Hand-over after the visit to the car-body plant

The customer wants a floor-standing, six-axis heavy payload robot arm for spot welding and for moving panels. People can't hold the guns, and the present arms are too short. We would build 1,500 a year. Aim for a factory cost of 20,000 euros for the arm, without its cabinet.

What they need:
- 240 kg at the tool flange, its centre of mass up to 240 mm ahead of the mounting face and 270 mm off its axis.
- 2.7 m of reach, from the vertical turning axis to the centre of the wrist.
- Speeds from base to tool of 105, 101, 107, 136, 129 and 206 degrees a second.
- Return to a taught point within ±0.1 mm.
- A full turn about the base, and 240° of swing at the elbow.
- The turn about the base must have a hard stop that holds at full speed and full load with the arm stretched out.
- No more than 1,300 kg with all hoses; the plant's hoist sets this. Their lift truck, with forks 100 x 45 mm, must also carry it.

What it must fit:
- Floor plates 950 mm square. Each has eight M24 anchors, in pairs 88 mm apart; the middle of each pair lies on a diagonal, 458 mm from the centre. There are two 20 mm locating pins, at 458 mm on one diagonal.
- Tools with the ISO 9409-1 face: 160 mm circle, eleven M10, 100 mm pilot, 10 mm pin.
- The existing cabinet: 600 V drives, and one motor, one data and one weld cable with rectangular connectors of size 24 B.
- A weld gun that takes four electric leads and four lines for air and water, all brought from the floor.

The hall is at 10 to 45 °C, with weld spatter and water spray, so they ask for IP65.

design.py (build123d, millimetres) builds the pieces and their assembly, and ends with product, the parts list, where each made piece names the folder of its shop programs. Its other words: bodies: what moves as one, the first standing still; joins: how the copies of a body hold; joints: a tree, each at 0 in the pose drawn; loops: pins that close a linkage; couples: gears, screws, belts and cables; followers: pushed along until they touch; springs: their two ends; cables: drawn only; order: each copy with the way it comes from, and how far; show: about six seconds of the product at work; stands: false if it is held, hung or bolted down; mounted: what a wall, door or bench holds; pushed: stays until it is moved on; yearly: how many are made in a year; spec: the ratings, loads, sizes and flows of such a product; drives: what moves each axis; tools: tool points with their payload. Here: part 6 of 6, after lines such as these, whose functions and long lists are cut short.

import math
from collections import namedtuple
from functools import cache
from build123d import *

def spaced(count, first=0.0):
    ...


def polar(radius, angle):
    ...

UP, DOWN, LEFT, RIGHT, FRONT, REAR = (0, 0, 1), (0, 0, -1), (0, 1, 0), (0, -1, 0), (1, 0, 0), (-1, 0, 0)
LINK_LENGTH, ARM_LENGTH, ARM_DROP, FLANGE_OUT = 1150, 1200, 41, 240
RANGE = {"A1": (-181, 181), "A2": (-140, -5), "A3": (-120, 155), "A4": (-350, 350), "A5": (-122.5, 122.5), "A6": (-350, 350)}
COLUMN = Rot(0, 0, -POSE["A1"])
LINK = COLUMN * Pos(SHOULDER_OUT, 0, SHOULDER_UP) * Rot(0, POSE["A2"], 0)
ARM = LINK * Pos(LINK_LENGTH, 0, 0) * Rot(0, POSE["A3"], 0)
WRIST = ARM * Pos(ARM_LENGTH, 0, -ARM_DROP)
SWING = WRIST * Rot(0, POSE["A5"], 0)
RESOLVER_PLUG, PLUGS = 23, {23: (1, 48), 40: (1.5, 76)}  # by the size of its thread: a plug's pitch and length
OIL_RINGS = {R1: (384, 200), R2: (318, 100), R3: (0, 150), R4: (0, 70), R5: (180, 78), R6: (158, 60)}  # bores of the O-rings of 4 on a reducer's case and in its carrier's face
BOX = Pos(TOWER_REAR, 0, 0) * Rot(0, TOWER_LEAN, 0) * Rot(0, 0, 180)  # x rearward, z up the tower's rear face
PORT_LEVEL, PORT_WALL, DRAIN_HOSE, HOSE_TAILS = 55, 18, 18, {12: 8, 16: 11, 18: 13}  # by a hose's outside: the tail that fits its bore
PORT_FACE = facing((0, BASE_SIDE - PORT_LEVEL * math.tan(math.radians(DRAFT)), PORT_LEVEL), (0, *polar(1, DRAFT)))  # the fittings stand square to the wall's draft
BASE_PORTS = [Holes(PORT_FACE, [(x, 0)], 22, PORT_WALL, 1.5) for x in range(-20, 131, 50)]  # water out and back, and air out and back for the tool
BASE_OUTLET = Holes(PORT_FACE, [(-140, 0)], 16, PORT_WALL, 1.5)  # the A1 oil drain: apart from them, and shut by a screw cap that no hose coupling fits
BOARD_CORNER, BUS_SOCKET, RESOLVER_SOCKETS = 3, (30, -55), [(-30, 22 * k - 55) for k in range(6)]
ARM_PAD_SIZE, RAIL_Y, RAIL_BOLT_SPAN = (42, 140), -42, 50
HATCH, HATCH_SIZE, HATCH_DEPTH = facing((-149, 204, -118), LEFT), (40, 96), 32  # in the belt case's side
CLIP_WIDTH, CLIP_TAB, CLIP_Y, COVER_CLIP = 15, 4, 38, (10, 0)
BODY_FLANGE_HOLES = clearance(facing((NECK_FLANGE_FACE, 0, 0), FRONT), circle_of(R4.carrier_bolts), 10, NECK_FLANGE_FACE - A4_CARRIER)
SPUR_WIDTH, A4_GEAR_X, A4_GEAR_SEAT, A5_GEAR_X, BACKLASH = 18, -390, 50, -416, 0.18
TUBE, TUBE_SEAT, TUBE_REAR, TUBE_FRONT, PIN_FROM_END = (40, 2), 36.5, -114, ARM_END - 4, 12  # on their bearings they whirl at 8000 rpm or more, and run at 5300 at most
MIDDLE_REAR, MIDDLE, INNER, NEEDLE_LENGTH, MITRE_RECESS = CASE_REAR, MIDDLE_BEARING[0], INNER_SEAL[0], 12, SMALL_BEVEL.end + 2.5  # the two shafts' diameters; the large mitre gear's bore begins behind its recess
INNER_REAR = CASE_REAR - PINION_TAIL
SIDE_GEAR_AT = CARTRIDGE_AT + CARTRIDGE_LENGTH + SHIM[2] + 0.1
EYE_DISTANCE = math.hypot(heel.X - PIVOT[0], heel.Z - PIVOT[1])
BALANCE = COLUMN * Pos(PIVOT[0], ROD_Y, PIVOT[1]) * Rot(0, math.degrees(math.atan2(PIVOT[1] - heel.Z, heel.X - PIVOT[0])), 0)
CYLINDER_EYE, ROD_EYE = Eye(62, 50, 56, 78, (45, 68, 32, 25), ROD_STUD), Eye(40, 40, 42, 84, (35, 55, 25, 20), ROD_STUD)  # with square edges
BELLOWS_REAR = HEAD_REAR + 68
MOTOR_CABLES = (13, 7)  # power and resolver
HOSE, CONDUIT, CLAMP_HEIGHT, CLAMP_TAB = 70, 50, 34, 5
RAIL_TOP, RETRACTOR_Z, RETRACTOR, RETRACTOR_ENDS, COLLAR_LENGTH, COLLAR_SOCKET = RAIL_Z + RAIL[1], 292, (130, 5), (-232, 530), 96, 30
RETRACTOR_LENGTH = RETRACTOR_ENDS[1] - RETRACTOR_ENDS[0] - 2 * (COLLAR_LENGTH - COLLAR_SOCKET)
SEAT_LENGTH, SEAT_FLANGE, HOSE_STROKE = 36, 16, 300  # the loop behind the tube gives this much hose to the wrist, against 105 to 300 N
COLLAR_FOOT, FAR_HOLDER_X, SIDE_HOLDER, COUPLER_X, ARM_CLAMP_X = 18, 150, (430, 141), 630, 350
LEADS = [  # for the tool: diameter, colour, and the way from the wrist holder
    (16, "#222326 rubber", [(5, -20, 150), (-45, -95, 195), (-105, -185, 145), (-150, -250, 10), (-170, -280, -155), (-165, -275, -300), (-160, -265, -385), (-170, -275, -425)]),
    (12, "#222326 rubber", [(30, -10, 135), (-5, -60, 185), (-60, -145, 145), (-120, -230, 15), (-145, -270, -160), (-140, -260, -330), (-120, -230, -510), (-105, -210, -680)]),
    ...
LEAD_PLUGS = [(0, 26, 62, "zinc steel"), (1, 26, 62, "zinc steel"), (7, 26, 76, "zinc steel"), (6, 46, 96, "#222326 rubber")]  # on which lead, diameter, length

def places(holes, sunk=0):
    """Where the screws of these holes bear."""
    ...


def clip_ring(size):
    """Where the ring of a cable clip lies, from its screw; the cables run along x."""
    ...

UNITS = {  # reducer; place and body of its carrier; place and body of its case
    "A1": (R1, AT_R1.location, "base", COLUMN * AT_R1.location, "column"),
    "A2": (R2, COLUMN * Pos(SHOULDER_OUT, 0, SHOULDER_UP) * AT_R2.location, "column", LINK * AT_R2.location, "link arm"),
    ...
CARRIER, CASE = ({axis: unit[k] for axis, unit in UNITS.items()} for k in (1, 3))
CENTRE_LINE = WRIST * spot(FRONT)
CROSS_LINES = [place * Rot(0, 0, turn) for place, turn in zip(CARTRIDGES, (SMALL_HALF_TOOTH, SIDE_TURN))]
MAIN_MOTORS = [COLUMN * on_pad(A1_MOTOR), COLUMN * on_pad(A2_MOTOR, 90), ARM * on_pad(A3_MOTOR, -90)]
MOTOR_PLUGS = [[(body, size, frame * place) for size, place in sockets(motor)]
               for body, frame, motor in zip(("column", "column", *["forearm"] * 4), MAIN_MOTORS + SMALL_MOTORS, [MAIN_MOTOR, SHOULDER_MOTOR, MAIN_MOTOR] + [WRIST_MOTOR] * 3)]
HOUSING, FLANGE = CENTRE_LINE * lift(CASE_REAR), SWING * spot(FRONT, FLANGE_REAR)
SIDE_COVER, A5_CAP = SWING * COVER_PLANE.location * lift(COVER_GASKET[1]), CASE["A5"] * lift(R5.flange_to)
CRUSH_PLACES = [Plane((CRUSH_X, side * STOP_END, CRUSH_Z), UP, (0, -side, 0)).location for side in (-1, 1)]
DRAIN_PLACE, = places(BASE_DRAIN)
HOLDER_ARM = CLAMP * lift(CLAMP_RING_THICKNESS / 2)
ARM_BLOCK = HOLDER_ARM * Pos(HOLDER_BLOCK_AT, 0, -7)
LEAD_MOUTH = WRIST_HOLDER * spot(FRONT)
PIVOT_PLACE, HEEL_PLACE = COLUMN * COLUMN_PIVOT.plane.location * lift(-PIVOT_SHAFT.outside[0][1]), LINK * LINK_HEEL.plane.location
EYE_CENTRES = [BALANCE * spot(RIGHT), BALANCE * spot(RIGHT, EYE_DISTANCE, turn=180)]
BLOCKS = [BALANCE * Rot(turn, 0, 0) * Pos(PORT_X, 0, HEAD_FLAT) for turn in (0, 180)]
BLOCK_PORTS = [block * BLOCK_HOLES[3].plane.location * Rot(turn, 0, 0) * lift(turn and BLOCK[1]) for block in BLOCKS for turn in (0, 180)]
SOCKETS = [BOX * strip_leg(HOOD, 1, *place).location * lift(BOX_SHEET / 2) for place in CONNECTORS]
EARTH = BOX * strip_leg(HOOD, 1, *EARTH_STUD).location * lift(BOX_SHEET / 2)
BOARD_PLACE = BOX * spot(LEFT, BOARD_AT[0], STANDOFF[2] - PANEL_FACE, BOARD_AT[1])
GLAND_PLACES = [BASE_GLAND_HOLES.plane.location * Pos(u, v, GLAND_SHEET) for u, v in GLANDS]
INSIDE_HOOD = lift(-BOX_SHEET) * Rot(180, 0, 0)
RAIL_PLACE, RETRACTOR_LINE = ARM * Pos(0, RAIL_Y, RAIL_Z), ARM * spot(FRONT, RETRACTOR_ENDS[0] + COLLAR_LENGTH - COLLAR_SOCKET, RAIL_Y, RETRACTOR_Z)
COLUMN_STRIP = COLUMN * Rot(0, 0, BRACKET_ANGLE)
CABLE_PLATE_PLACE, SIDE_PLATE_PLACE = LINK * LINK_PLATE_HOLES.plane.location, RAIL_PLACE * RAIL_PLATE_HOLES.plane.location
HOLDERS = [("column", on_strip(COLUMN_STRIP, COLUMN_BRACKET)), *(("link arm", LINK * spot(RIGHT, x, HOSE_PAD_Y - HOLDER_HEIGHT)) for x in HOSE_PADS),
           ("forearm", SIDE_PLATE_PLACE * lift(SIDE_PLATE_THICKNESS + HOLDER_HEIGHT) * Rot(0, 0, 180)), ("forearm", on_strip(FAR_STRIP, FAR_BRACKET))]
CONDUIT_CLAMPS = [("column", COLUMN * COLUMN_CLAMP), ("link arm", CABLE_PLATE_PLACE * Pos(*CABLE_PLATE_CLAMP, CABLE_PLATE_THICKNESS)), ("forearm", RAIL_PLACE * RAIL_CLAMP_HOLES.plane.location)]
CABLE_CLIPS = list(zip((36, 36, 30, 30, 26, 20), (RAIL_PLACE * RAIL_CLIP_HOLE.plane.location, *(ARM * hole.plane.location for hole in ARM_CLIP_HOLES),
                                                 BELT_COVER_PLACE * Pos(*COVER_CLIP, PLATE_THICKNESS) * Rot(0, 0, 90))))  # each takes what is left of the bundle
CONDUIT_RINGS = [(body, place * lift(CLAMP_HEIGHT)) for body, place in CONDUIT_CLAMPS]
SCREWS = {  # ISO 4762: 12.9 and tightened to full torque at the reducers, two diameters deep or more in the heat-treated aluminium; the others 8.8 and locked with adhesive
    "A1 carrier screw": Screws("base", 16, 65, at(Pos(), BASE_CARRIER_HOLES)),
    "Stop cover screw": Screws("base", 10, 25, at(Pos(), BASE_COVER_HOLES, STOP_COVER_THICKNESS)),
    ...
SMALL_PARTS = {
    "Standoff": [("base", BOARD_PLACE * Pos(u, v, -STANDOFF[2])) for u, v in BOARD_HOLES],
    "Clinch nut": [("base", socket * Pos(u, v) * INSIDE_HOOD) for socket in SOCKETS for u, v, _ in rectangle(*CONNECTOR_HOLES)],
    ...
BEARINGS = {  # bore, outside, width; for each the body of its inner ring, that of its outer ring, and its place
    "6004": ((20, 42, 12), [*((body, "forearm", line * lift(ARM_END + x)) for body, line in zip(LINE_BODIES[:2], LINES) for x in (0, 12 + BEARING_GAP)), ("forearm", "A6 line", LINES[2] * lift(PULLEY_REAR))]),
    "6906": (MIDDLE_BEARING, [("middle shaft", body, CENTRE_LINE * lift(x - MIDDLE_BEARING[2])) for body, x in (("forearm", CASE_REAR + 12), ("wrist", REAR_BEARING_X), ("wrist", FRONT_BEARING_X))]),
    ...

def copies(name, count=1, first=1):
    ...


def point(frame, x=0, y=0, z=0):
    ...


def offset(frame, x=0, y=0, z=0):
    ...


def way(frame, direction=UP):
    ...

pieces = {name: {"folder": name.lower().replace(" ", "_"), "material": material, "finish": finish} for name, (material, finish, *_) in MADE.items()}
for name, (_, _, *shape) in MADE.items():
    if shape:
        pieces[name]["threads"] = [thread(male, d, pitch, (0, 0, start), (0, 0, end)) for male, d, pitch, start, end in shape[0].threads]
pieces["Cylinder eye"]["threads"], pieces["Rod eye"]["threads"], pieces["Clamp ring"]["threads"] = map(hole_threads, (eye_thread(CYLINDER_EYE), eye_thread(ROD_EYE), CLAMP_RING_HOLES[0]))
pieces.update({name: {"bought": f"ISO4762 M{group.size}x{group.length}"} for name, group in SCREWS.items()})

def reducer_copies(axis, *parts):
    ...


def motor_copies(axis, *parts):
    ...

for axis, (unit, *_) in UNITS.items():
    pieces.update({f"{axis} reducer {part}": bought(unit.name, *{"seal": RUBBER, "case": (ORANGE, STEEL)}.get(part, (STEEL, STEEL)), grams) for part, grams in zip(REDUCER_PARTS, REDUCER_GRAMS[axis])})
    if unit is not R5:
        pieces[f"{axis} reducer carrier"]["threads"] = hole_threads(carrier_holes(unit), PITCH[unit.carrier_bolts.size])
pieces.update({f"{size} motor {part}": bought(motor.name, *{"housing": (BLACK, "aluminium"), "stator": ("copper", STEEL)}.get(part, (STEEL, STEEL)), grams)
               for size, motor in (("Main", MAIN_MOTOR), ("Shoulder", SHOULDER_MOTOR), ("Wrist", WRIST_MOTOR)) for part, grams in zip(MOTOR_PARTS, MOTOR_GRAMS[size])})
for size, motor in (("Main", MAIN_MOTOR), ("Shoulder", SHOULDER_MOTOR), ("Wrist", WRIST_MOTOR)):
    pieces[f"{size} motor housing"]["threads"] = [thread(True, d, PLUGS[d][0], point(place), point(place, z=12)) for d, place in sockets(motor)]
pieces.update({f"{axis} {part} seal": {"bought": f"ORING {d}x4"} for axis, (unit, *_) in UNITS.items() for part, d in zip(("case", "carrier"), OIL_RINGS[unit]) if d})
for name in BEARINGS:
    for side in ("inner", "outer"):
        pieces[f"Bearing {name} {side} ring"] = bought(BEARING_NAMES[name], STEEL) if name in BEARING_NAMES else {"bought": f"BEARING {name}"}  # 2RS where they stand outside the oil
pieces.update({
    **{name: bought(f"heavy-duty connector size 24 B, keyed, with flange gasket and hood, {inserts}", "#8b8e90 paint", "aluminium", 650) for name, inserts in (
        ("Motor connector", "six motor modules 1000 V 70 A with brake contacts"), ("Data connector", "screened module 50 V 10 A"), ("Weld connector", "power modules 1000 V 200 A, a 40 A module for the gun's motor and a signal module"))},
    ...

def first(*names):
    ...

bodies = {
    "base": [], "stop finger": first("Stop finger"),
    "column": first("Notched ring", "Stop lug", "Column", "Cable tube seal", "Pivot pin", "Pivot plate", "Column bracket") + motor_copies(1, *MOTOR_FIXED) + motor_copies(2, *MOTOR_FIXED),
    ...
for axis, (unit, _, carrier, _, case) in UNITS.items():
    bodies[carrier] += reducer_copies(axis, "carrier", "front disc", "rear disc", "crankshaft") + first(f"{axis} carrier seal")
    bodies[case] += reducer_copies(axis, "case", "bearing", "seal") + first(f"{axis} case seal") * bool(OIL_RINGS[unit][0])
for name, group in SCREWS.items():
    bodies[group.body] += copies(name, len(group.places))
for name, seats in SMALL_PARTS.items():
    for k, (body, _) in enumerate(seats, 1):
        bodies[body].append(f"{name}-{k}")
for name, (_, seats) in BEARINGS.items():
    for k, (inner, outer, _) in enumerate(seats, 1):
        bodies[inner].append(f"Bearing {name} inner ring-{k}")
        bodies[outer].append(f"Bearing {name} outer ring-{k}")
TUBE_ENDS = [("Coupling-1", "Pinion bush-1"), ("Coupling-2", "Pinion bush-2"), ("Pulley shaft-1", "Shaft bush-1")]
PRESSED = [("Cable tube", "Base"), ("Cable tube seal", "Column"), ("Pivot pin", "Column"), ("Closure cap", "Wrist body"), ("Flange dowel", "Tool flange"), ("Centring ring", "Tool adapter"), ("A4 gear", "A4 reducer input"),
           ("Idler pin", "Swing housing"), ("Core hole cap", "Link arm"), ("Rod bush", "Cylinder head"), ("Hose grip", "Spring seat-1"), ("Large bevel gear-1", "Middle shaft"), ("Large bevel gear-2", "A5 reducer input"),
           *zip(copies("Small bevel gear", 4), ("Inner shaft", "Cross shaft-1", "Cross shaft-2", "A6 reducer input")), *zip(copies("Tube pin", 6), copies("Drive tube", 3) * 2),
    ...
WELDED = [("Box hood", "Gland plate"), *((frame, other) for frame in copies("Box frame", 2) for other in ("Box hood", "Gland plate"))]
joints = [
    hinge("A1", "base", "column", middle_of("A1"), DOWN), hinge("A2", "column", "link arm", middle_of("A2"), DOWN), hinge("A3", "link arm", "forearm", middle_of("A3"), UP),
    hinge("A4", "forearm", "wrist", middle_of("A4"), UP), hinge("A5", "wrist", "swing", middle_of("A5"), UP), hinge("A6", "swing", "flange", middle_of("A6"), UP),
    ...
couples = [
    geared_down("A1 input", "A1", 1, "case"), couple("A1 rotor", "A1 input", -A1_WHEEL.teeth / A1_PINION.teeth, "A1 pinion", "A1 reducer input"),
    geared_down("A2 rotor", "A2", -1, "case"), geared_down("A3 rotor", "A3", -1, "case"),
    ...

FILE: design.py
loops = [{"between": ["rod", "link arm"], "at": point(EYE_CENTRES[1]), "axis": way(BALANCE, LEFT)},
         {"between": ["A5 gear", "middle shaft"], "at": point(CENTRE_LINE, MIDDLE / 2, 0, A5_GEAR_X + SPUR_WIDTH / 2), "axis": way(CENTRE_LINE)},
         {"between": ["side gear", "first cross shaft"], "at": point(CROSS_LINES[0], 6, 0, SIDE_GEAR_AT + 12), "axis": way(CROSS_LINES[0])},
         {"between": ["A6 line", "inner shaft"], "at": point(CENTRE_LINE, 4, 0, INNER_REAR + PIN_FROM_END), "axis": way(CENTRE_LINE, FRONT)}]
RATINGS = {"A1": (5000, 12000, 105), "A2": (7000, 17000, 101), "A3": (5600, 14000, 107), "A4": (1600, 3900, 136), "A5": (1600, 3900, 129), "A6": (950, 2000, 206)}  # rated and peak N m, degrees a second
drives = [{"joint": name, "by": motor_copies(axis, "stator", "rotor"), "rated": rated, "peak": peak, "speed": speed, "brake": True, **({"with": f"A{axis - 1}"} if axis > 4 else {})}
          for axis, (name, (rated, peak, speed)) in enumerate(RATINGS.items(), 1)]


def put(names, frame=None, direction=UP, travel=60, **more):
    names = [names] if isinstance(names, str) else names
    return {"put": [name if name[0] == "@" else first(name)[0] for name in names], **({"from": way(frame, direction), "travel": travel} if frame is not None else {}), **more}


def group(name, *steps):
    return {"group": name, "steps": list(steps)}


def along_own_axes(names, frames, travel, direction=UP):
    """One step for all copies that go in the same way."""
    steps = {}
    for name, frame in zip(names, frames):
        steps.setdefault(tuple(round(v, 3) + 0 for v in way(frame, direction)), put([], frame, direction, travel))["put"].append(name)
    return list(steps.values())


def screwed(name, *numbers):
    found = SCREWS[name]
    numbers = numbers or range(1, len(found.places) + 1)
    return along_own_axes([f"{name}-{k}" for k in numbers], [found.places[k - 1] for k in numbers], found.length + 2)


def fitted(name, *numbers, travel=30, direction=UP):
    numbers = numbers or range(1, len(SMALL_PARTS[name]) + 1)
    return along_own_axes([f"{name}-{k}" for k in numbers], [SMALL_PARTS[name][k - 1][1] for k in numbers], travel, direction)


def bearing(name, k, direction=UP, travel=40):
    return put([f"Bearing {name} {side} ring-{k}" for side in ("inner", "outer")], BEARINGS[name][1][k - 1][2], direction, travel)


def holder(k):
    return put([f"Hose holder-{k}", f"Hose sleeve-{k}"], HOLDERS[k - 1][1], UP, 30)


def oil_reducer(axis, *entry, more=()):
    """A reducer that takes its O-rings, and more, before it goes in."""
    outer = [put(f"{axis} case seal", CASE[axis], UP, 80)] * bool(OIL_RINGS[UNITS[axis][0]][0])
    return [group(f"{axis} reducer", put(reducer_copies(axis)), *outer, put(f"{axis} carrier seal", CASE[axis], DOWN, 10), *more), put(f"@{axis} reducer", *entry)]


def cross_drive(k):
    """A cartridge with its bearings, cross shaft and bevel gear, built aside and screwed in."""
    line = CROSS_LINES[k - 1]
    return [group(f"cartridge {k}", put(f"Cartridge-{k}"), bearing("6001", 2 * k - 1, DOWN), bearing("6001", 2 * k), put(f"Cross shaft-{k}", line, UP, 130), *fitted("Shim", k, direction=DOWN),
                  *fitted("Key 4", 2 * k, direction=FRONT), put(f"Small bevel gear-{k + 1}", line, DOWN, 30), *fitted("Circlip 12", k + 2, direction=DOWN)),
            put(f"@cartridge {k}", line, UP, 140), *screwed(("Wrist cartridge screw", "Swing cartridge screw")[k - 1])]


order = [
    put("Base"), group("cable tube", put("Cable tube"), put("Tube seat seal", Pos(), DOWN, 30)), put("@cable tube", Pos(), UP, 140), *fitted("Cable bush", 1), put("Drain nipple", Pos(), DOWN, 12), *fitted("Bulkhead coupling", travel=42),
    *fitted("Large bulkhead coupling", travel=42), put("Drain outlet", PORT_FACE.location, UP, 42), put("Stop finger", Pos(), UP, 100),
    *(step for k, place in enumerate(CRUSH_PLACES, 1) for step in (group(f"crush tube {k}", put(f"Crush tube-{k}"), *fitted("Stop buffer", k)), put(f"@crush tube {k}", Pos(), UP, 110))),
    *screwed("Crush tube screw"), put("Stop cover", Pos()), *screwed("Stop cover screw"),
    group("column", put("Column"), put("Cable tube seal", COLUMN, DOWN, 80), *fitted("Ring dowel", direction=DOWN), *fitted("Ring diamond pin", direction=DOWN), *oil_reducer("A1", COLUMN, DOWN, 80),
          put("Notched ring", COLUMN, DOWN, 140), put("Stop lug", COLUMN, DOWN, 40), *screwed("A1 case screw"), *screwed("Stop lug screw"), *fitted("Notch pin", 1)),
    put("@column", COLUMN, UP, 260), *screwed("A1 carrier screw"), *fitted("Long zeroing cartridge", 3, travel=72), *fitted("Cable bush", 2), *fitted("Motor seal", 1, direction=DOWN),
    group("A1 motor", put(motor_copies(1)), put("A1 pinion", MAIN_MOTORS[0], UP, 70), *fitted("Pinion set screw", travel=10)), put("@A1 motor", COLUMN, UP, 100), *screwed("Column motor screw", 1, 2, 3, 4),
    put("Pivot pin", PIVOT_PLACE, UP, 70), *fitted("Buffer", 1, 2, travel=14), *fitted("Oil plug", 1), *fitted("Zeroing cartridge", 1),
    put("Conduit clamp-1", CONDUIT_CLAMPS[0][1], UP, 20), *screwed("Column clamp screw"),
    group("counterbalance",
          group("piston", put("Piston rod"), put("Thread seal", BALANCE, REAR, 30), put("Piston", BALANCE, REAR, 30), put("Piston seal", BALANCE, REAR, 20), put("Guide band-1", BALANCE, REAR, 10), put("Guide band-2", BALANCE, FRONT, 10)),
          group("head", put("Cylinder head"), put("Rod seal", BALANCE, REAR, 100), put("Rod cup", BALANCE, FRONT, 30), put("Rod bush", BALANCE, FRONT, 30)),
          put("Barrel"), put("Back-up ring", BALANCE, FRONT, 60), put("Barrel seal", BALANCE, FRONT, 60), put("@piston", BALANCE, REAR, 560), put("@head", BALANCE, FRONT, 260), put("Bellows", BALANCE, FRONT, 200), put("Rod eye", BALANCE, FRONT, 30),
          group("cylinder base", put("Cylinder base"), put("Cylinder eye", BALANCE, REAR, 30), put("Breather", BALANCE, DOWN, 10)), put("Lock nut", BALANCE, REAR, 40), put("@cylinder base", BALANCE, REAR, 30),
          bearing("GE45", 1, travel=50), bearing("GE35", 1),
          put("Heel spacer-1", EYE_CENTRES[1], UP, 20), put("Heel spacer-2", EYE_CENTRES[1], DOWN, 20),
          *fitted("Port seal"), put("Port block-1", BLOCKS[0]), put("Port block-2", BLOCKS[1]), *screwed("Port block screw"), put(copies("Accumulator", 2), BALANCE, REAR, 16),
          put(["Gauge case", "Gauge dial"], BLOCK_PORTS[0], UP, 20), put("Bursting disc", BLOCK_PORTS[2], UP, 14), *fitted("Fill coupling", travel=14)),
    group("link arm", put("Link arm"), *oil_reducer("A2", LINK, LEFT, 100), *screwed("A2 case screw"), *fitted("Oil plug", 2, 3, 4, 5), *fitted("Notch pin", 2), put("Core hole cap", LINK, LEFT, 20),
          put("@counterbalance", BALANCE, REAR, 140), put("Heel pin", HEEL_PLACE, UP, 260), put("Heel plate", HEEL_PLACE, UP, 140), *screwed("Heel plate screw")),
    put("@link arm", LINK, RIGHT, 240), *screwed("A2 carrier screw"), put("Pivot plate", PIVOT_PLACE), *screwed("Pivot plate screw"), *fitted("Motor seal", 2, direction=DOWN), put(motor_copies(2), COLUMN, LEFT, 160), *screwed("Column motor screw", 5, 6, 7, 8),
    group("forearm",

          group("wrist",
                group("middle shaft", put("Middle shaft"), *fitted("Needle bearing", direction=DOWN), *fitted("Inner shaft seal", direction=DOWN), *fitted("Key 8", 2, direction=FRONT), put("Large bevel gear-1", WRIST, FRONT, 40),
                      group("inner shaft", put("Inner shaft"), *fitted("Key 4", 1, direction=FRONT), group("first mitre gear", put("Small bevel gear-1"), bearing("6805", 1, DOWN)), put("@first mitre gear", WRIST, FRONT, 30),
                            *fitted("Circlip 12", 5)),
                      put("@inner shaft", WRIST, FRONT, 480)),
                group("input housing", put("Input housing"), put(["A4 pinion shaft", "A5 pinion shaft"], WRIST, FRONT, 170), *(bearing("6004", k, DOWN, 70) for k in (2, 4)), put(copies("Bearing spacer", 2), WRIST, REAR, 60),
                      *fitted("Pinion seal", travel=60, direction=DOWN), *(bearing("6004", k, DOWN, 60) for k in (1, 3)), *fitted("Middle shaft seal", direction=DOWN), bearing("6906", 1, DOWN),
                      *fitted("Nose dowel", direction=DOWN), *fitted("Nose diamond pin", direction=DOWN), *fitted("Oil plug", 6, 7)),
                put("Wrist body"), *fitted("Notch pin", 3), *fitted("Oil plug", 8, 9), *fitted("A5 buffer", travel=16), bearing("6906", 2, DOWN), bearing("6906", 3, UP, 150), put("@middle shaft", WRIST, FRONT, 560),
                put("Closure cap", WRIST, FRONT, 30), *fitted("Circlip 30", 3, travel=240, direction=DOWN), *oil_reducer("A4", WRIST, REAR, 240),
                *(put(f"A4 carrier screw-{k}", path=[offset(WRIST, 42), offset(WRIST, 0, *(1.5 * v for v in place))]) for k, place in enumerate(BODY_FLANGE_HOLES.points, 1)), *fitted("Zeroing cartridge", 2),
                put("A4 gear", WRIST, REAR, 120), *fitted("Circlip 30", 2, travel=100, direction=DOWN), *fitted("Key 8", 1, direction=FRONT),
                put("A5 gear", WRIST, REAR, 100), *fitted("Circlip 30", 1, travel=80, direction=DOWN), put("@input housing", WRIST, REAR, 170),
                *(step for k, (rear, front) in enumerate(TUBE_ENDS, 1) for step in (
                    group(f"drive shaft {k}", put(f"Drive tube-{k}"), put(front, WRIST, FRONT, 30), put(rear, WRIST, REAR, 30), *fitted("Tube pin", k + 3, travel=42)),
                    put(f"@drive shaft {k}", WRIST, REAR, 40), *fitted("Tube pin", k, travel=42))),
                *fitted("Key 6", direction=FRONT, travel=8)),
          group("shaft pulley", put("Shaft pulley"), bearing("6004", 5, DOWN)),
          group("A6 motor", put(motor_copies(6)), put("Motor slide", ARM, FRONT, 50), *screwed("A6 motor screw"), put("Motor pulley", ARM, FRONT, 40), *fitted("Pulley set screw", travel=12)),
          put("Forearm"), *oil_reducer("A3", ARM, RIGHT, 260, more=fitted("A3 input seal", travel=170)), *screwed("A3 case screw"),
          put("@shaft pulley", path=[offset(ARM, -13.5), offset(ARM, 0, 60, HATCH.origin.Z + ARM_DROP), offset(ARM, 0, 220)]), put("Toothed belt", in_place="threaded"), put("Pulley stub", ARM, REAR, 70), *screwed("Stub screw"),
          put("@wrist", ARM, FRONT, 950), *screwed("A4 case screw"), put("@A6 motor", ARM, REAR, 70), *fitted("Washer", 1, 2, 3, 4, travel=10), *screwed("Slide screw"),
          put("Belt gasket", ARM, LEFT, 20), put("Belt cover", ARM, LEFT, 20), *screwed("Belt cover screw"), *screwed("Belt draw screw"), *fitted("Oil plug", 12),
          put(motor_copies(4), ARM, REAR, 60), put(motor_copies(5), ARM, REAR, 60), *screwed("Wrist motor screw"), put(motor_copies(3), ARM, LEFT, 70), *screwed("A3 motor screw"), *fitted("Buffer", 3, 4, travel=14),
          *fitted("Cable clip 36", 2), *fitted("Cable clip 30"), *fitted("Cable clip 26"), *fitted("Cable clip 20"), *screwed("Clip screw", 2, 3, 4, 5), *screwed("Cover clip screw")),
    put("@forearm", ARM, LEFT, 80), *screwed("A3 carrier screw"), *fitted("Long zeroing cartridge", 1, travel=72),
    put("Swing housing", SWING, FRONT, 200), *fitted("A5 dowel", direction=DOWN), *oil_reducer("A5", WRIST, LEFT, 90, more=[put("Large bevel gear-2", WRIST, RIGHT, 40)]),
    *screwed("A5 carrier screw"), put("A5 cap", A5_CAP, UP, 30), *fitted("Cap washer"), *screwed("A5 case screw"), *fitted("Long zeroing cartridge", 2, travel=72),
    *cross_drive(1), bearing("6814", 1, UP, 70), *fitted("Swing seal", travel=60), *cross_drive(2), *fitted("Shim", 3, 4), *fitted("Key 4", 3, 5, travel=4, direction=FRONT), put(copies("Side gear", 2), SWING, RIGHT, 40),
    put("Idler pin", SWING, RIGHT, 60), group("idler", put("Idler"), bearing("6001", 5, DOWN), bearing("6001", 6)), put("@idler", SWING, RIGHT, 40), *fitted("Circlip 12", 1, 2, 6),
    put("Side gasket", SIDE_COVER, UP, 20), put("Side cover", SIDE_COVER, UP, 20), *screwed("Side cover screw"), *fitted("Oil plug", 10, 11),
    *oil_reducer("A6", SWING, FRONT, 70, more=[put("Small bevel gear-4", SWING, REAR, 30)]), *screwed("A6 case screw"),
    group("tool flange", put("Tool flange"), put("Flange dowel", FLANGE, UP, 20)), put("@tool flange", FLANGE, UP, 30), *screwed("Flange screw"), *fitted("Zeroing cartridge", 3), put("Clamp ring", FLANGE, UP, 50), *screwed("Clamp ring screw"),
    group("adapter", put("Tool adapter"), put("Centring ring", FLANGE, DOWN, 20)), put("@adapter", FLANGE, UP, 30), *screwed("Adapter screw"),
    put("Holder rod", HOLDER_ARM, FRONT, 30), put("Holder block", HOLDER_ARM, FRONT, 60), put(["Wrist holder", "Trumpet", "Lead cap"], HOLDER_ARM, FRONT, 50),
    *screwed("Block screw"), put("Set screw", ARM_BLOCK, UP, 40),
    group("column bracket", put("Column bracket"), holder(1), *screwed("Column holder screw"), *fitted("Nut", 2, 3, travel=16)), put("@column bracket", COLUMN_STRIP, FRONT, 60), *screwed("Column bracket screw"),
    group("cable plate", put("Cable plate"), put("Conduit clamp-2", CABLE_PLATE_PLACE, UP, 20), *screwed("Link clamp screw")),
    put("@cable plate", path=[offset(LINK, 0, -12), offset(LINK, -120, 0, -30), offset(LINK, 0, -240)]), *screwed("Cable plate screw"), holder(2), holder(3), *screwed("Link holder screw"),
    group("rail", put("Rail"), put("Media coupler", ARM, DOWN, 20), *screwed("Coupler screw"), put("Conduit clamp-3", ARM, DOWN, 20), *screwed("Rail clamp screw"), *fitted("Cable clip 36", 1), *screwed("Clip screw", 1),
          put("Far bracket", ARM, UP, 20), *screwed("Far bracket screw"), holder(5), *screwed("Far holder screw"), *fitted("Nut", 4, 5, travel=16)),
    put("Rail spacer", ARM, UP, 20), put("@rail", ARM, UP, 90), *screwed("Rear rail screw"), *screwed("Front rail screw"),
    put("Side plate", ARM, RIGHT, 30), *screwed("Side plate screw"), holder(4), *screwed("Side holder screw"),
    group("retractor", put("Retraction tube"), put("Spring seat-1", ARM, REAR, 40), put("Hose grip", ARM, REAR, 20), put("Tube collar-1", ARM, REAR, 40), put("Return spring", ARM, FRONT, 640), put("Spring seat-2", ARM, FRONT, 40), put("Tube collar-2", ARM, FRONT, 40)),
    put("@retractor", ARM, UP, 60), *screwed("Collar screw"),
    *fitted("Plug M40", travel=14), *fitted("Plug M23", travel=14),
    group("box", put("Box hood"), *fitted("Clinch nut", travel=6), *screwed("Earth stud"), *fitted("Nut", 1), put("Gland plate", BOX, REAR, 20), put("Box frame-1", BOX, RIGHT, 20), put("Box frame-2", BOX, LEFT, 20),
          *fitted("Nut", 6), *fitted("Conduit grommet", travel=20), put(["Motor connector", "Data connector", "Weld connector"], SOCKETS[0], UP, 30), *screwed("Connector screw")),
    put("@box", BOX, FRONT, 60), *screwed("Gland plate screw"), *fitted("Blind grommet", travel=10),
    group("board panel", put("Board panel"), *fitted("Standoff", direction=DOWN, travel=16), put("Resolver board", BOX, LEFT, 20), *screwed("Board screw")),
    put("Box gasket-1", BOX, RIGHT, 20), put("Box gasket-2", BOX, LEFT, 20), *fitted("Washer", *range(5, 13), travel=10), put("@board panel", BOX, RIGHT, 40), put("Box panel", BOX, LEFT, 20), *screwed("Panel screw")]

FRAMES = {"base": Pos(), "column": COLUMN, "link arm": LINK, "forearm": ARM, "wrist": WRIST, "flange": LEAD_MOUTH}


def stops(body, *points):
    """Points of a cable's way, in its body's frame."""
    return [(body, (FRAMES[body] * Pos(p)).position, None) for p in points]


def straight(body, place, direction, *distances):
    """Where a cable runs straight through a holder, or into a plug."""
    heading = Vector(way(place, direction))
    return [(body, place.position + heading * distance, heading) for distance in distances or (0,)]


def headed(route):
    """A way, with the direction at each point that has none yet."""
    return [(body, here, heading or ((route[min(k + 1, len(route) - 1)][1] - here).normalized() + (here - route[max(k - 1, 0)][1]).normalized()).normalized()) if 0 < k < len(route) - 1
            else (body, here, heading or (route[1][1] - here if k == 0 else here - route[-2][1]).normalized()) for k, (body, here, heading) in enumerate(route)]


def strand(route, radius, angle):
    """One cable of those that lie side by side in a conduit."""
    found, side = [], Vector(LEFT)
    for body, here, heading in headed(route):
        side = (side - heading * side.dot(heading)).normalized()
        u, v = polar(radius, angle)
        found.append((body, here + side * u + heading.cross(side) * v, heading))
    return found


def cable(d, finish, *legs):
    return {"d": d, "finish": finish, "through": [[body, [round(v, 1) for v in here], [round(v, 3) for v in heading]] for body, here, heading in headed([stop for leg in legs for stop in leg])]}


# Slack for A2: with the link arm level the hose needs 685 between its holders and has 720; the conduit needs 585 and has 620. Both can draw more from their loops behind, as they slide in the column's holders.
LOWER_HARNESS = straight("base", GLAND_PLACES[0], DOWN, -16, 30) + stops("base", (-200, -36, 88), (-76, -12, 118)) + straight("base", Pos(-36, 0), UP, 215) + stops("column", (-36, 0, 450), (-88, -25, 566))
UPPER_HARNESS = (stops("column", (-210, -48, 590), (-335, -40, 505), (-420, -125, 452), (-372, -255, 450), (-200, -308, 436)) + straight(*CONDUIT_RINGS[0], FRONT, -10, 20) + stops("column", (150, -360, 440), (280, -340, 500))
                 + stops("link arm", (-18, -248, 72)) + straight(*CONDUIT_RINGS[1], FRONT, -14, 14) + stops("link arm", (270, -255, 40), (450, -315, 0), (850, -325, 0), (1010, -285, 15), (1115, -250, 70), (1205, -268, 45), (1228, -290, -45), (1160, -322, -156))
                 + stops("forearm", (168, -252, 160), (244, -134, 150)) + straight(*CONDUIT_RINGS[2], FRONT, -15, 25))
COLUMN_WAYS = [stops("column", (-120, -48, 670), (-251, -41, 690), (-323, 48, 679)), stops("column", (-25, 20, 650), (35, 130, 650), (120, 255, 575))]  # from the conduit to the A1 and A2 motors
CLIP_RUNS = [(FRONT, []), (REAR, [(375, 62, 166)]), (REAR, [(150, 68, 172)]), (REAR, []), (REAR, [(-212, 74, 176), (-224, 90, 132)]), (FRONT, [(-210, 136, 12), (-190, 214, -20)])]  # the way through each clip, and the bundle's way to it
ARM_WAYS = {"A3": (2, [(186, 92, 180), (176, 160, 166), (170, 262, 134)]), "A4": (4, [(-280, 74, 192)]), "A5": (6, [(-195, 236, -205), (-290, 200, -250)]), "A6": (5, [(-240, 128, 14), (-290, 200, 10)])}  # a motor's last clip, and its way on from there


def clipped(axis, resolver):
    """One cable's way along the forearm: in each clip the power cables touch each other, and the resolver cables lie in the gaps."""
    route = []
    for k, ((size, place), (direction, points)) in enumerate(zip(CABLE_CLIPS[:ARM_WAYS[axis][0]], CLIP_RUNS)):
        bundle = [name for name, (last, _) in ARM_WAYS.items() if last > k]
        u, v = polar((size - MOTOR_CABLES[resolver]) / 2 - (0 if resolver or len(bundle) < 3 else size / 18), 360 * (bundle.index(axis) + resolver / 2) / len(bundle))
        route += stops("forearm", *((x, y + u, z + v) for x, y, z in points)) + straight("forearm", place * clip_ring(size) * Pos(0, u, v), direction, -CLIP_WIDTH / 2, CLIP_WIDTH / 2)
    return route + stops("forearm", *((x + resolver * 8 * (1 if axis == "A3" else -2), y + resolver * 16, z) for x, y, z in ARM_WAYS[axis][1]))


TOOL_CONDUIT = straight("base", GLAND_PLACES[1], DOWN, -16, 30) + stops("base", (-160, 56, 62), (-70, 44, 56))
DRESS_HOSE = (straight("base", Pos(27, 0), UP, 150, 215) + stops("column", (27, 0, 460), (15, -10, 660), (-130, -40, 800), (-374, -94, 799), (-541, -134, 738), (-585, -242, 628), (-480, -338, 556))
              + straight(*HOLDERS[0], REAR, -62, 34) + stops("column", (-40, -485, 560), (120, -515, 528), (290, -505, 570)) + stops("link arm", (25, -480, 35)) + straight(*HOLDERS[1], FRONT, -34, 62)
              + stops("link arm", (393, -480, 68), (525, -484, 107), (672, -484, 83), (804, -478, 20)) + straight(*HOLDERS[2], FRONT, -34, 62) + stops("link arm", (1089, -456, 19))
              + stops("forearm", (-101, -367, 25), (-104, -323, 139), (15, -318, 230), (138, -296, 222), (253, -197, 165)) + straight(*HOLDERS[3], REAR, -62, 34))
TOOL_HOSE = (straight(*HOLDERS[4], REAR, -62, 34) + stops("forearm", (-60, 262, 276), (-225, 366, 232), (-385, 322, 232), (-428, 170, 266), (-368, 22, 288), (RETRACTOR_ENDS[0], RAIL_Y, RETRACTOR_Z), (RETRACTOR_ENDS[0] + 100, RAIL_Y, RETRACTOR_Z),
                                                         (RETRACTOR_ENDS[1] - 100, RAIL_Y, RETRACTOR_Z), (RETRACTOR_ENDS[1], RAIL_Y, RETRACTOR_Z), (680, -42, 262), (815, -25, 205))
             + stops("wrist", (-270, -5, 180), (-180, -40, 118), (-140, -118, 18), (-206, -180, -32)) + straight("flange", LEAD_MOUTH, UP, -122, 18))
COUPLER_FACES = [straight("forearm", RAIL_PLACE * Pos(COUPLER_X, 0, -39), FRONT, *ends) for ends in ((-70, -48), (48, 70))]
TO_COUPLER = DRESS_HOSE + stops("forearm", (505, -112, 138)) + COUPLER_FACES[0]
FROM_COUPLER = COUPLER_FACES[1] + stops("forearm", (752, 20, 138), (650, 105, 172), (420, 172, 255)) + TOOL_HOSE[:-1]
HOSE_RED, CABLE = "#4d2433 plastic", "#222326 rubber"
PROTECTORS = [(finish, [(body, here + heading * distance, heading) for distance in (start, start + 32)])  # rings on the hose, where it may rub
              for finish, route, k, start in (("#77797c plastic", DRESS_HOSE, 16, 2), ("#26272a plastic", DRESS_HOSE, 23, -16), ("#77797c plastic", TOOL_HOSE, 10, 2), ("#26272a plastic", TOOL_HOSE, 12, -16),
                                              ("#8c8b7c plastic", TOOL_HOSE, 15, -16)) for body, here, heading in [headed(route)[k]]]

# Electrics. The cabinet is left out; its cables end at the three connectors on the base.
#   Motor rail: 600 V DC link, six servo drives in the cabinet; the motor connector. A1 to A3: 20 A rated, 48 A peak for a second, 4 x 4 mm2, plugs M40. A4 to A6: 8 A rated, 20 A peak, 4 x 1.5 mm2, plugs M23.
#   Brake rail: 24 V 9 A from the cabinet's brake outputs, on the 2 x 1 mm2 pair of each motor cable. The brakes close by spring; the cabinet's stop button removes torque and this rail.
#   Logic rail: 24 V 0.5 A and RS-485 on the data connector, to J1 of the resolver board, which makes its own 5 and 3.3 V. It sends all six rotor angles every 125 us.
#   Each motor's resolver and winding sensor: a screened cable of four pairs to J2 to J7 of the board. The stud beside the connectors takes the 16 mm2 earth lead.
#   Earth goes on from the stud to the base and the link arm by leads of their own, and to the column and the forearm by the motor cables.
#   Dress pack: eight leads run through the red hose and the coupler under the rail to the tool. Four come from the weld connector: the gun's 35 mm2 primary cable (135 A), its motor cable and two signal cables.
#   The other four, for air and cooling water at 10 bar, come from the couplings in the base's side, and so stay out of the box.
cables = [cable(CONDUIT, CABLE, LOWER_HARNESS, UPPER_HARNESS), cable(HOSE, HOSE_RED, DRESS_HOSE), cable(HOSE, HOSE_RED, TOOL_HOSE),
          cable(8, CABLE, straight("base", SOCKETS[1], DOWN, 12), straight("base", BOARD_PLACE * Pos(*BUS_SOCKET), DOWN, -12)),
          cable(CONDUIT, CABLE, TOOL_CONDUIT),
          cable(DRAIN_HOSE, CABLE, straight("base", DRAIN_PLACE, UP, 9, 34), stops("base", (-100, 170, 66)), straight("base", places(BASE_OUTLET)[0], UP, -50, -18)),
          *(cable(HOSE + 14, finish, band) for finish, band in PROTECTORS),
          *(cable(6, "#8fae3a plastic", straight("base", EARTH * INSIDE_HOOD, UP, 8), *rest) for rest in (
              [straight("base", SOCKETS[0] * Pos(0, -40), UP, -12)], [straight("base", SCREWS["Gland plate screw"].places[0], DOWN, -6)],
              [LOWER_HARNESS, UPPER_HARNESS[:10], straight("link arm", SCREWS["Cable plate screw"].places[1], DOWN, -6)]))]
for k, axis in enumerate(RANGE):
    harness = LOWER_HARNESS + (UPPER_HARNESS if axis in ARM_WAYS else COLUMN_WAYS[k])
    power, resolver = ((clipped(axis, kind) if axis in ARM_WAYS else []) + straight(body, place, DOWN, -PLUGS[size][1]) for kind, (body, size, place) in enumerate(MOTOR_PLUGS[k]))
    cables += [cable(MOTOR_CABLES[0], CABLE, straight("base", SOCKETS[0] * Pos(0, 16 * k - 40), DOWN, 12), strand(harness, 17, 60 * k), power),
               cable(MOTOR_CABLES[1], "#3f7d4a plastic", straight("base", BOARD_PLACE * Pos(*RESOLVER_SOCKETS[k]), UP, 12), strand(harness, 7, 60 * k + 30), resolver)]
ports = (("base", *places(port)) for port in BASE_PORTS)
for k, ((d, finish, points), angle) in enumerate(zip(LEADS, spaced(len(LEADS), 270))):
    source = straight("base", SOCKETS[2] * Pos(0, 12 * k - 42), DOWN, 12) + strand(TOOL_CONDUIT, 13, 90 * (k % 4)) if finish == CABLE else straight(*next(ports), DOWN, 18, 50)
    cables += [cable(d, finish, source, strand(TO_COUPLER, 22, angle)),
               cable(d, finish, strand(FROM_COUPLER, 22, angle), straight("flange", LEAD_MOUTH * Pos(*polar(15, angle)), UP, 20, 54), stops("flange", *points))]
cables += [cable(d, finish, straight("flange", LEAD_MOUTH * Plane(end, z_dir=Vector(end) - Vector(before)).location, UP, 0, length))
           for k, d, length, finish in LEAD_PLUGS for before, end in [LEADS[k][2][-2:]]]

SHOW = [(0, 50, -60, 0, 105, 0, 1.2), (-55, 85, -85, 40, 160, -30, 1.2), (-15, 62, -70, 0, 140, 20, 0.8), (45, 80, -100, -70, 170, 60, 1.2), (0, 0, 0, 0, 0, 0, 1.8)]

product = {
    "name": "Six-axis heavy payload robot arm", "yearly": 1500, "pieces": pieces, "bodies": bodies,
    "joins": [[*first(*both), "press"] for both in PRESSED] + [[*first(*both), "weld"] for both in WELDED] + [["Clamp ring-1", "Tool flange-1", "clamp"]],
    "joints": joints, "couples": couples, "loops": loops, "drives": drives,
    "followers": [{"joint": "stop finger", "between": ["Stop finger-1", "Stop lug-1"], "pushed": True}],
    "springs": [{"copy": "Return spring-1", "from": ["hose seat", point(RETRACTOR_LINE, z=SEAT_FLANGE)], "to": ["forearm", point(RETRACTOR_LINE, z=RETRACTOR_LENGTH - SEAT_FLANGE)]},
                {"copy": "Bellows-1", "from": ["cylinder", point(BALANCE, BELLOWS_REAR)], "to": ["rod", point(BALANCE, EYE_DISTANCE - ROD_EYE.reach)]}],
    "tools": [{"on": "Tool flange-1", "at": point(SWING, FLANGE_OUT), "payload_kg": 240}],
    "cables": cables, "order": order, "stands": False, "mounted": ["Base-1"],
    "show": [{"move": dict(zip(RANGE, angles)), "seconds": seconds} for *angles, seconds in SHOW],
    "spec": {"grams": 1113000 + 35000,
             "volts": 600, "loads": [{"in": "Barrel-1", "bar": 330}],
             "ip": 65}}
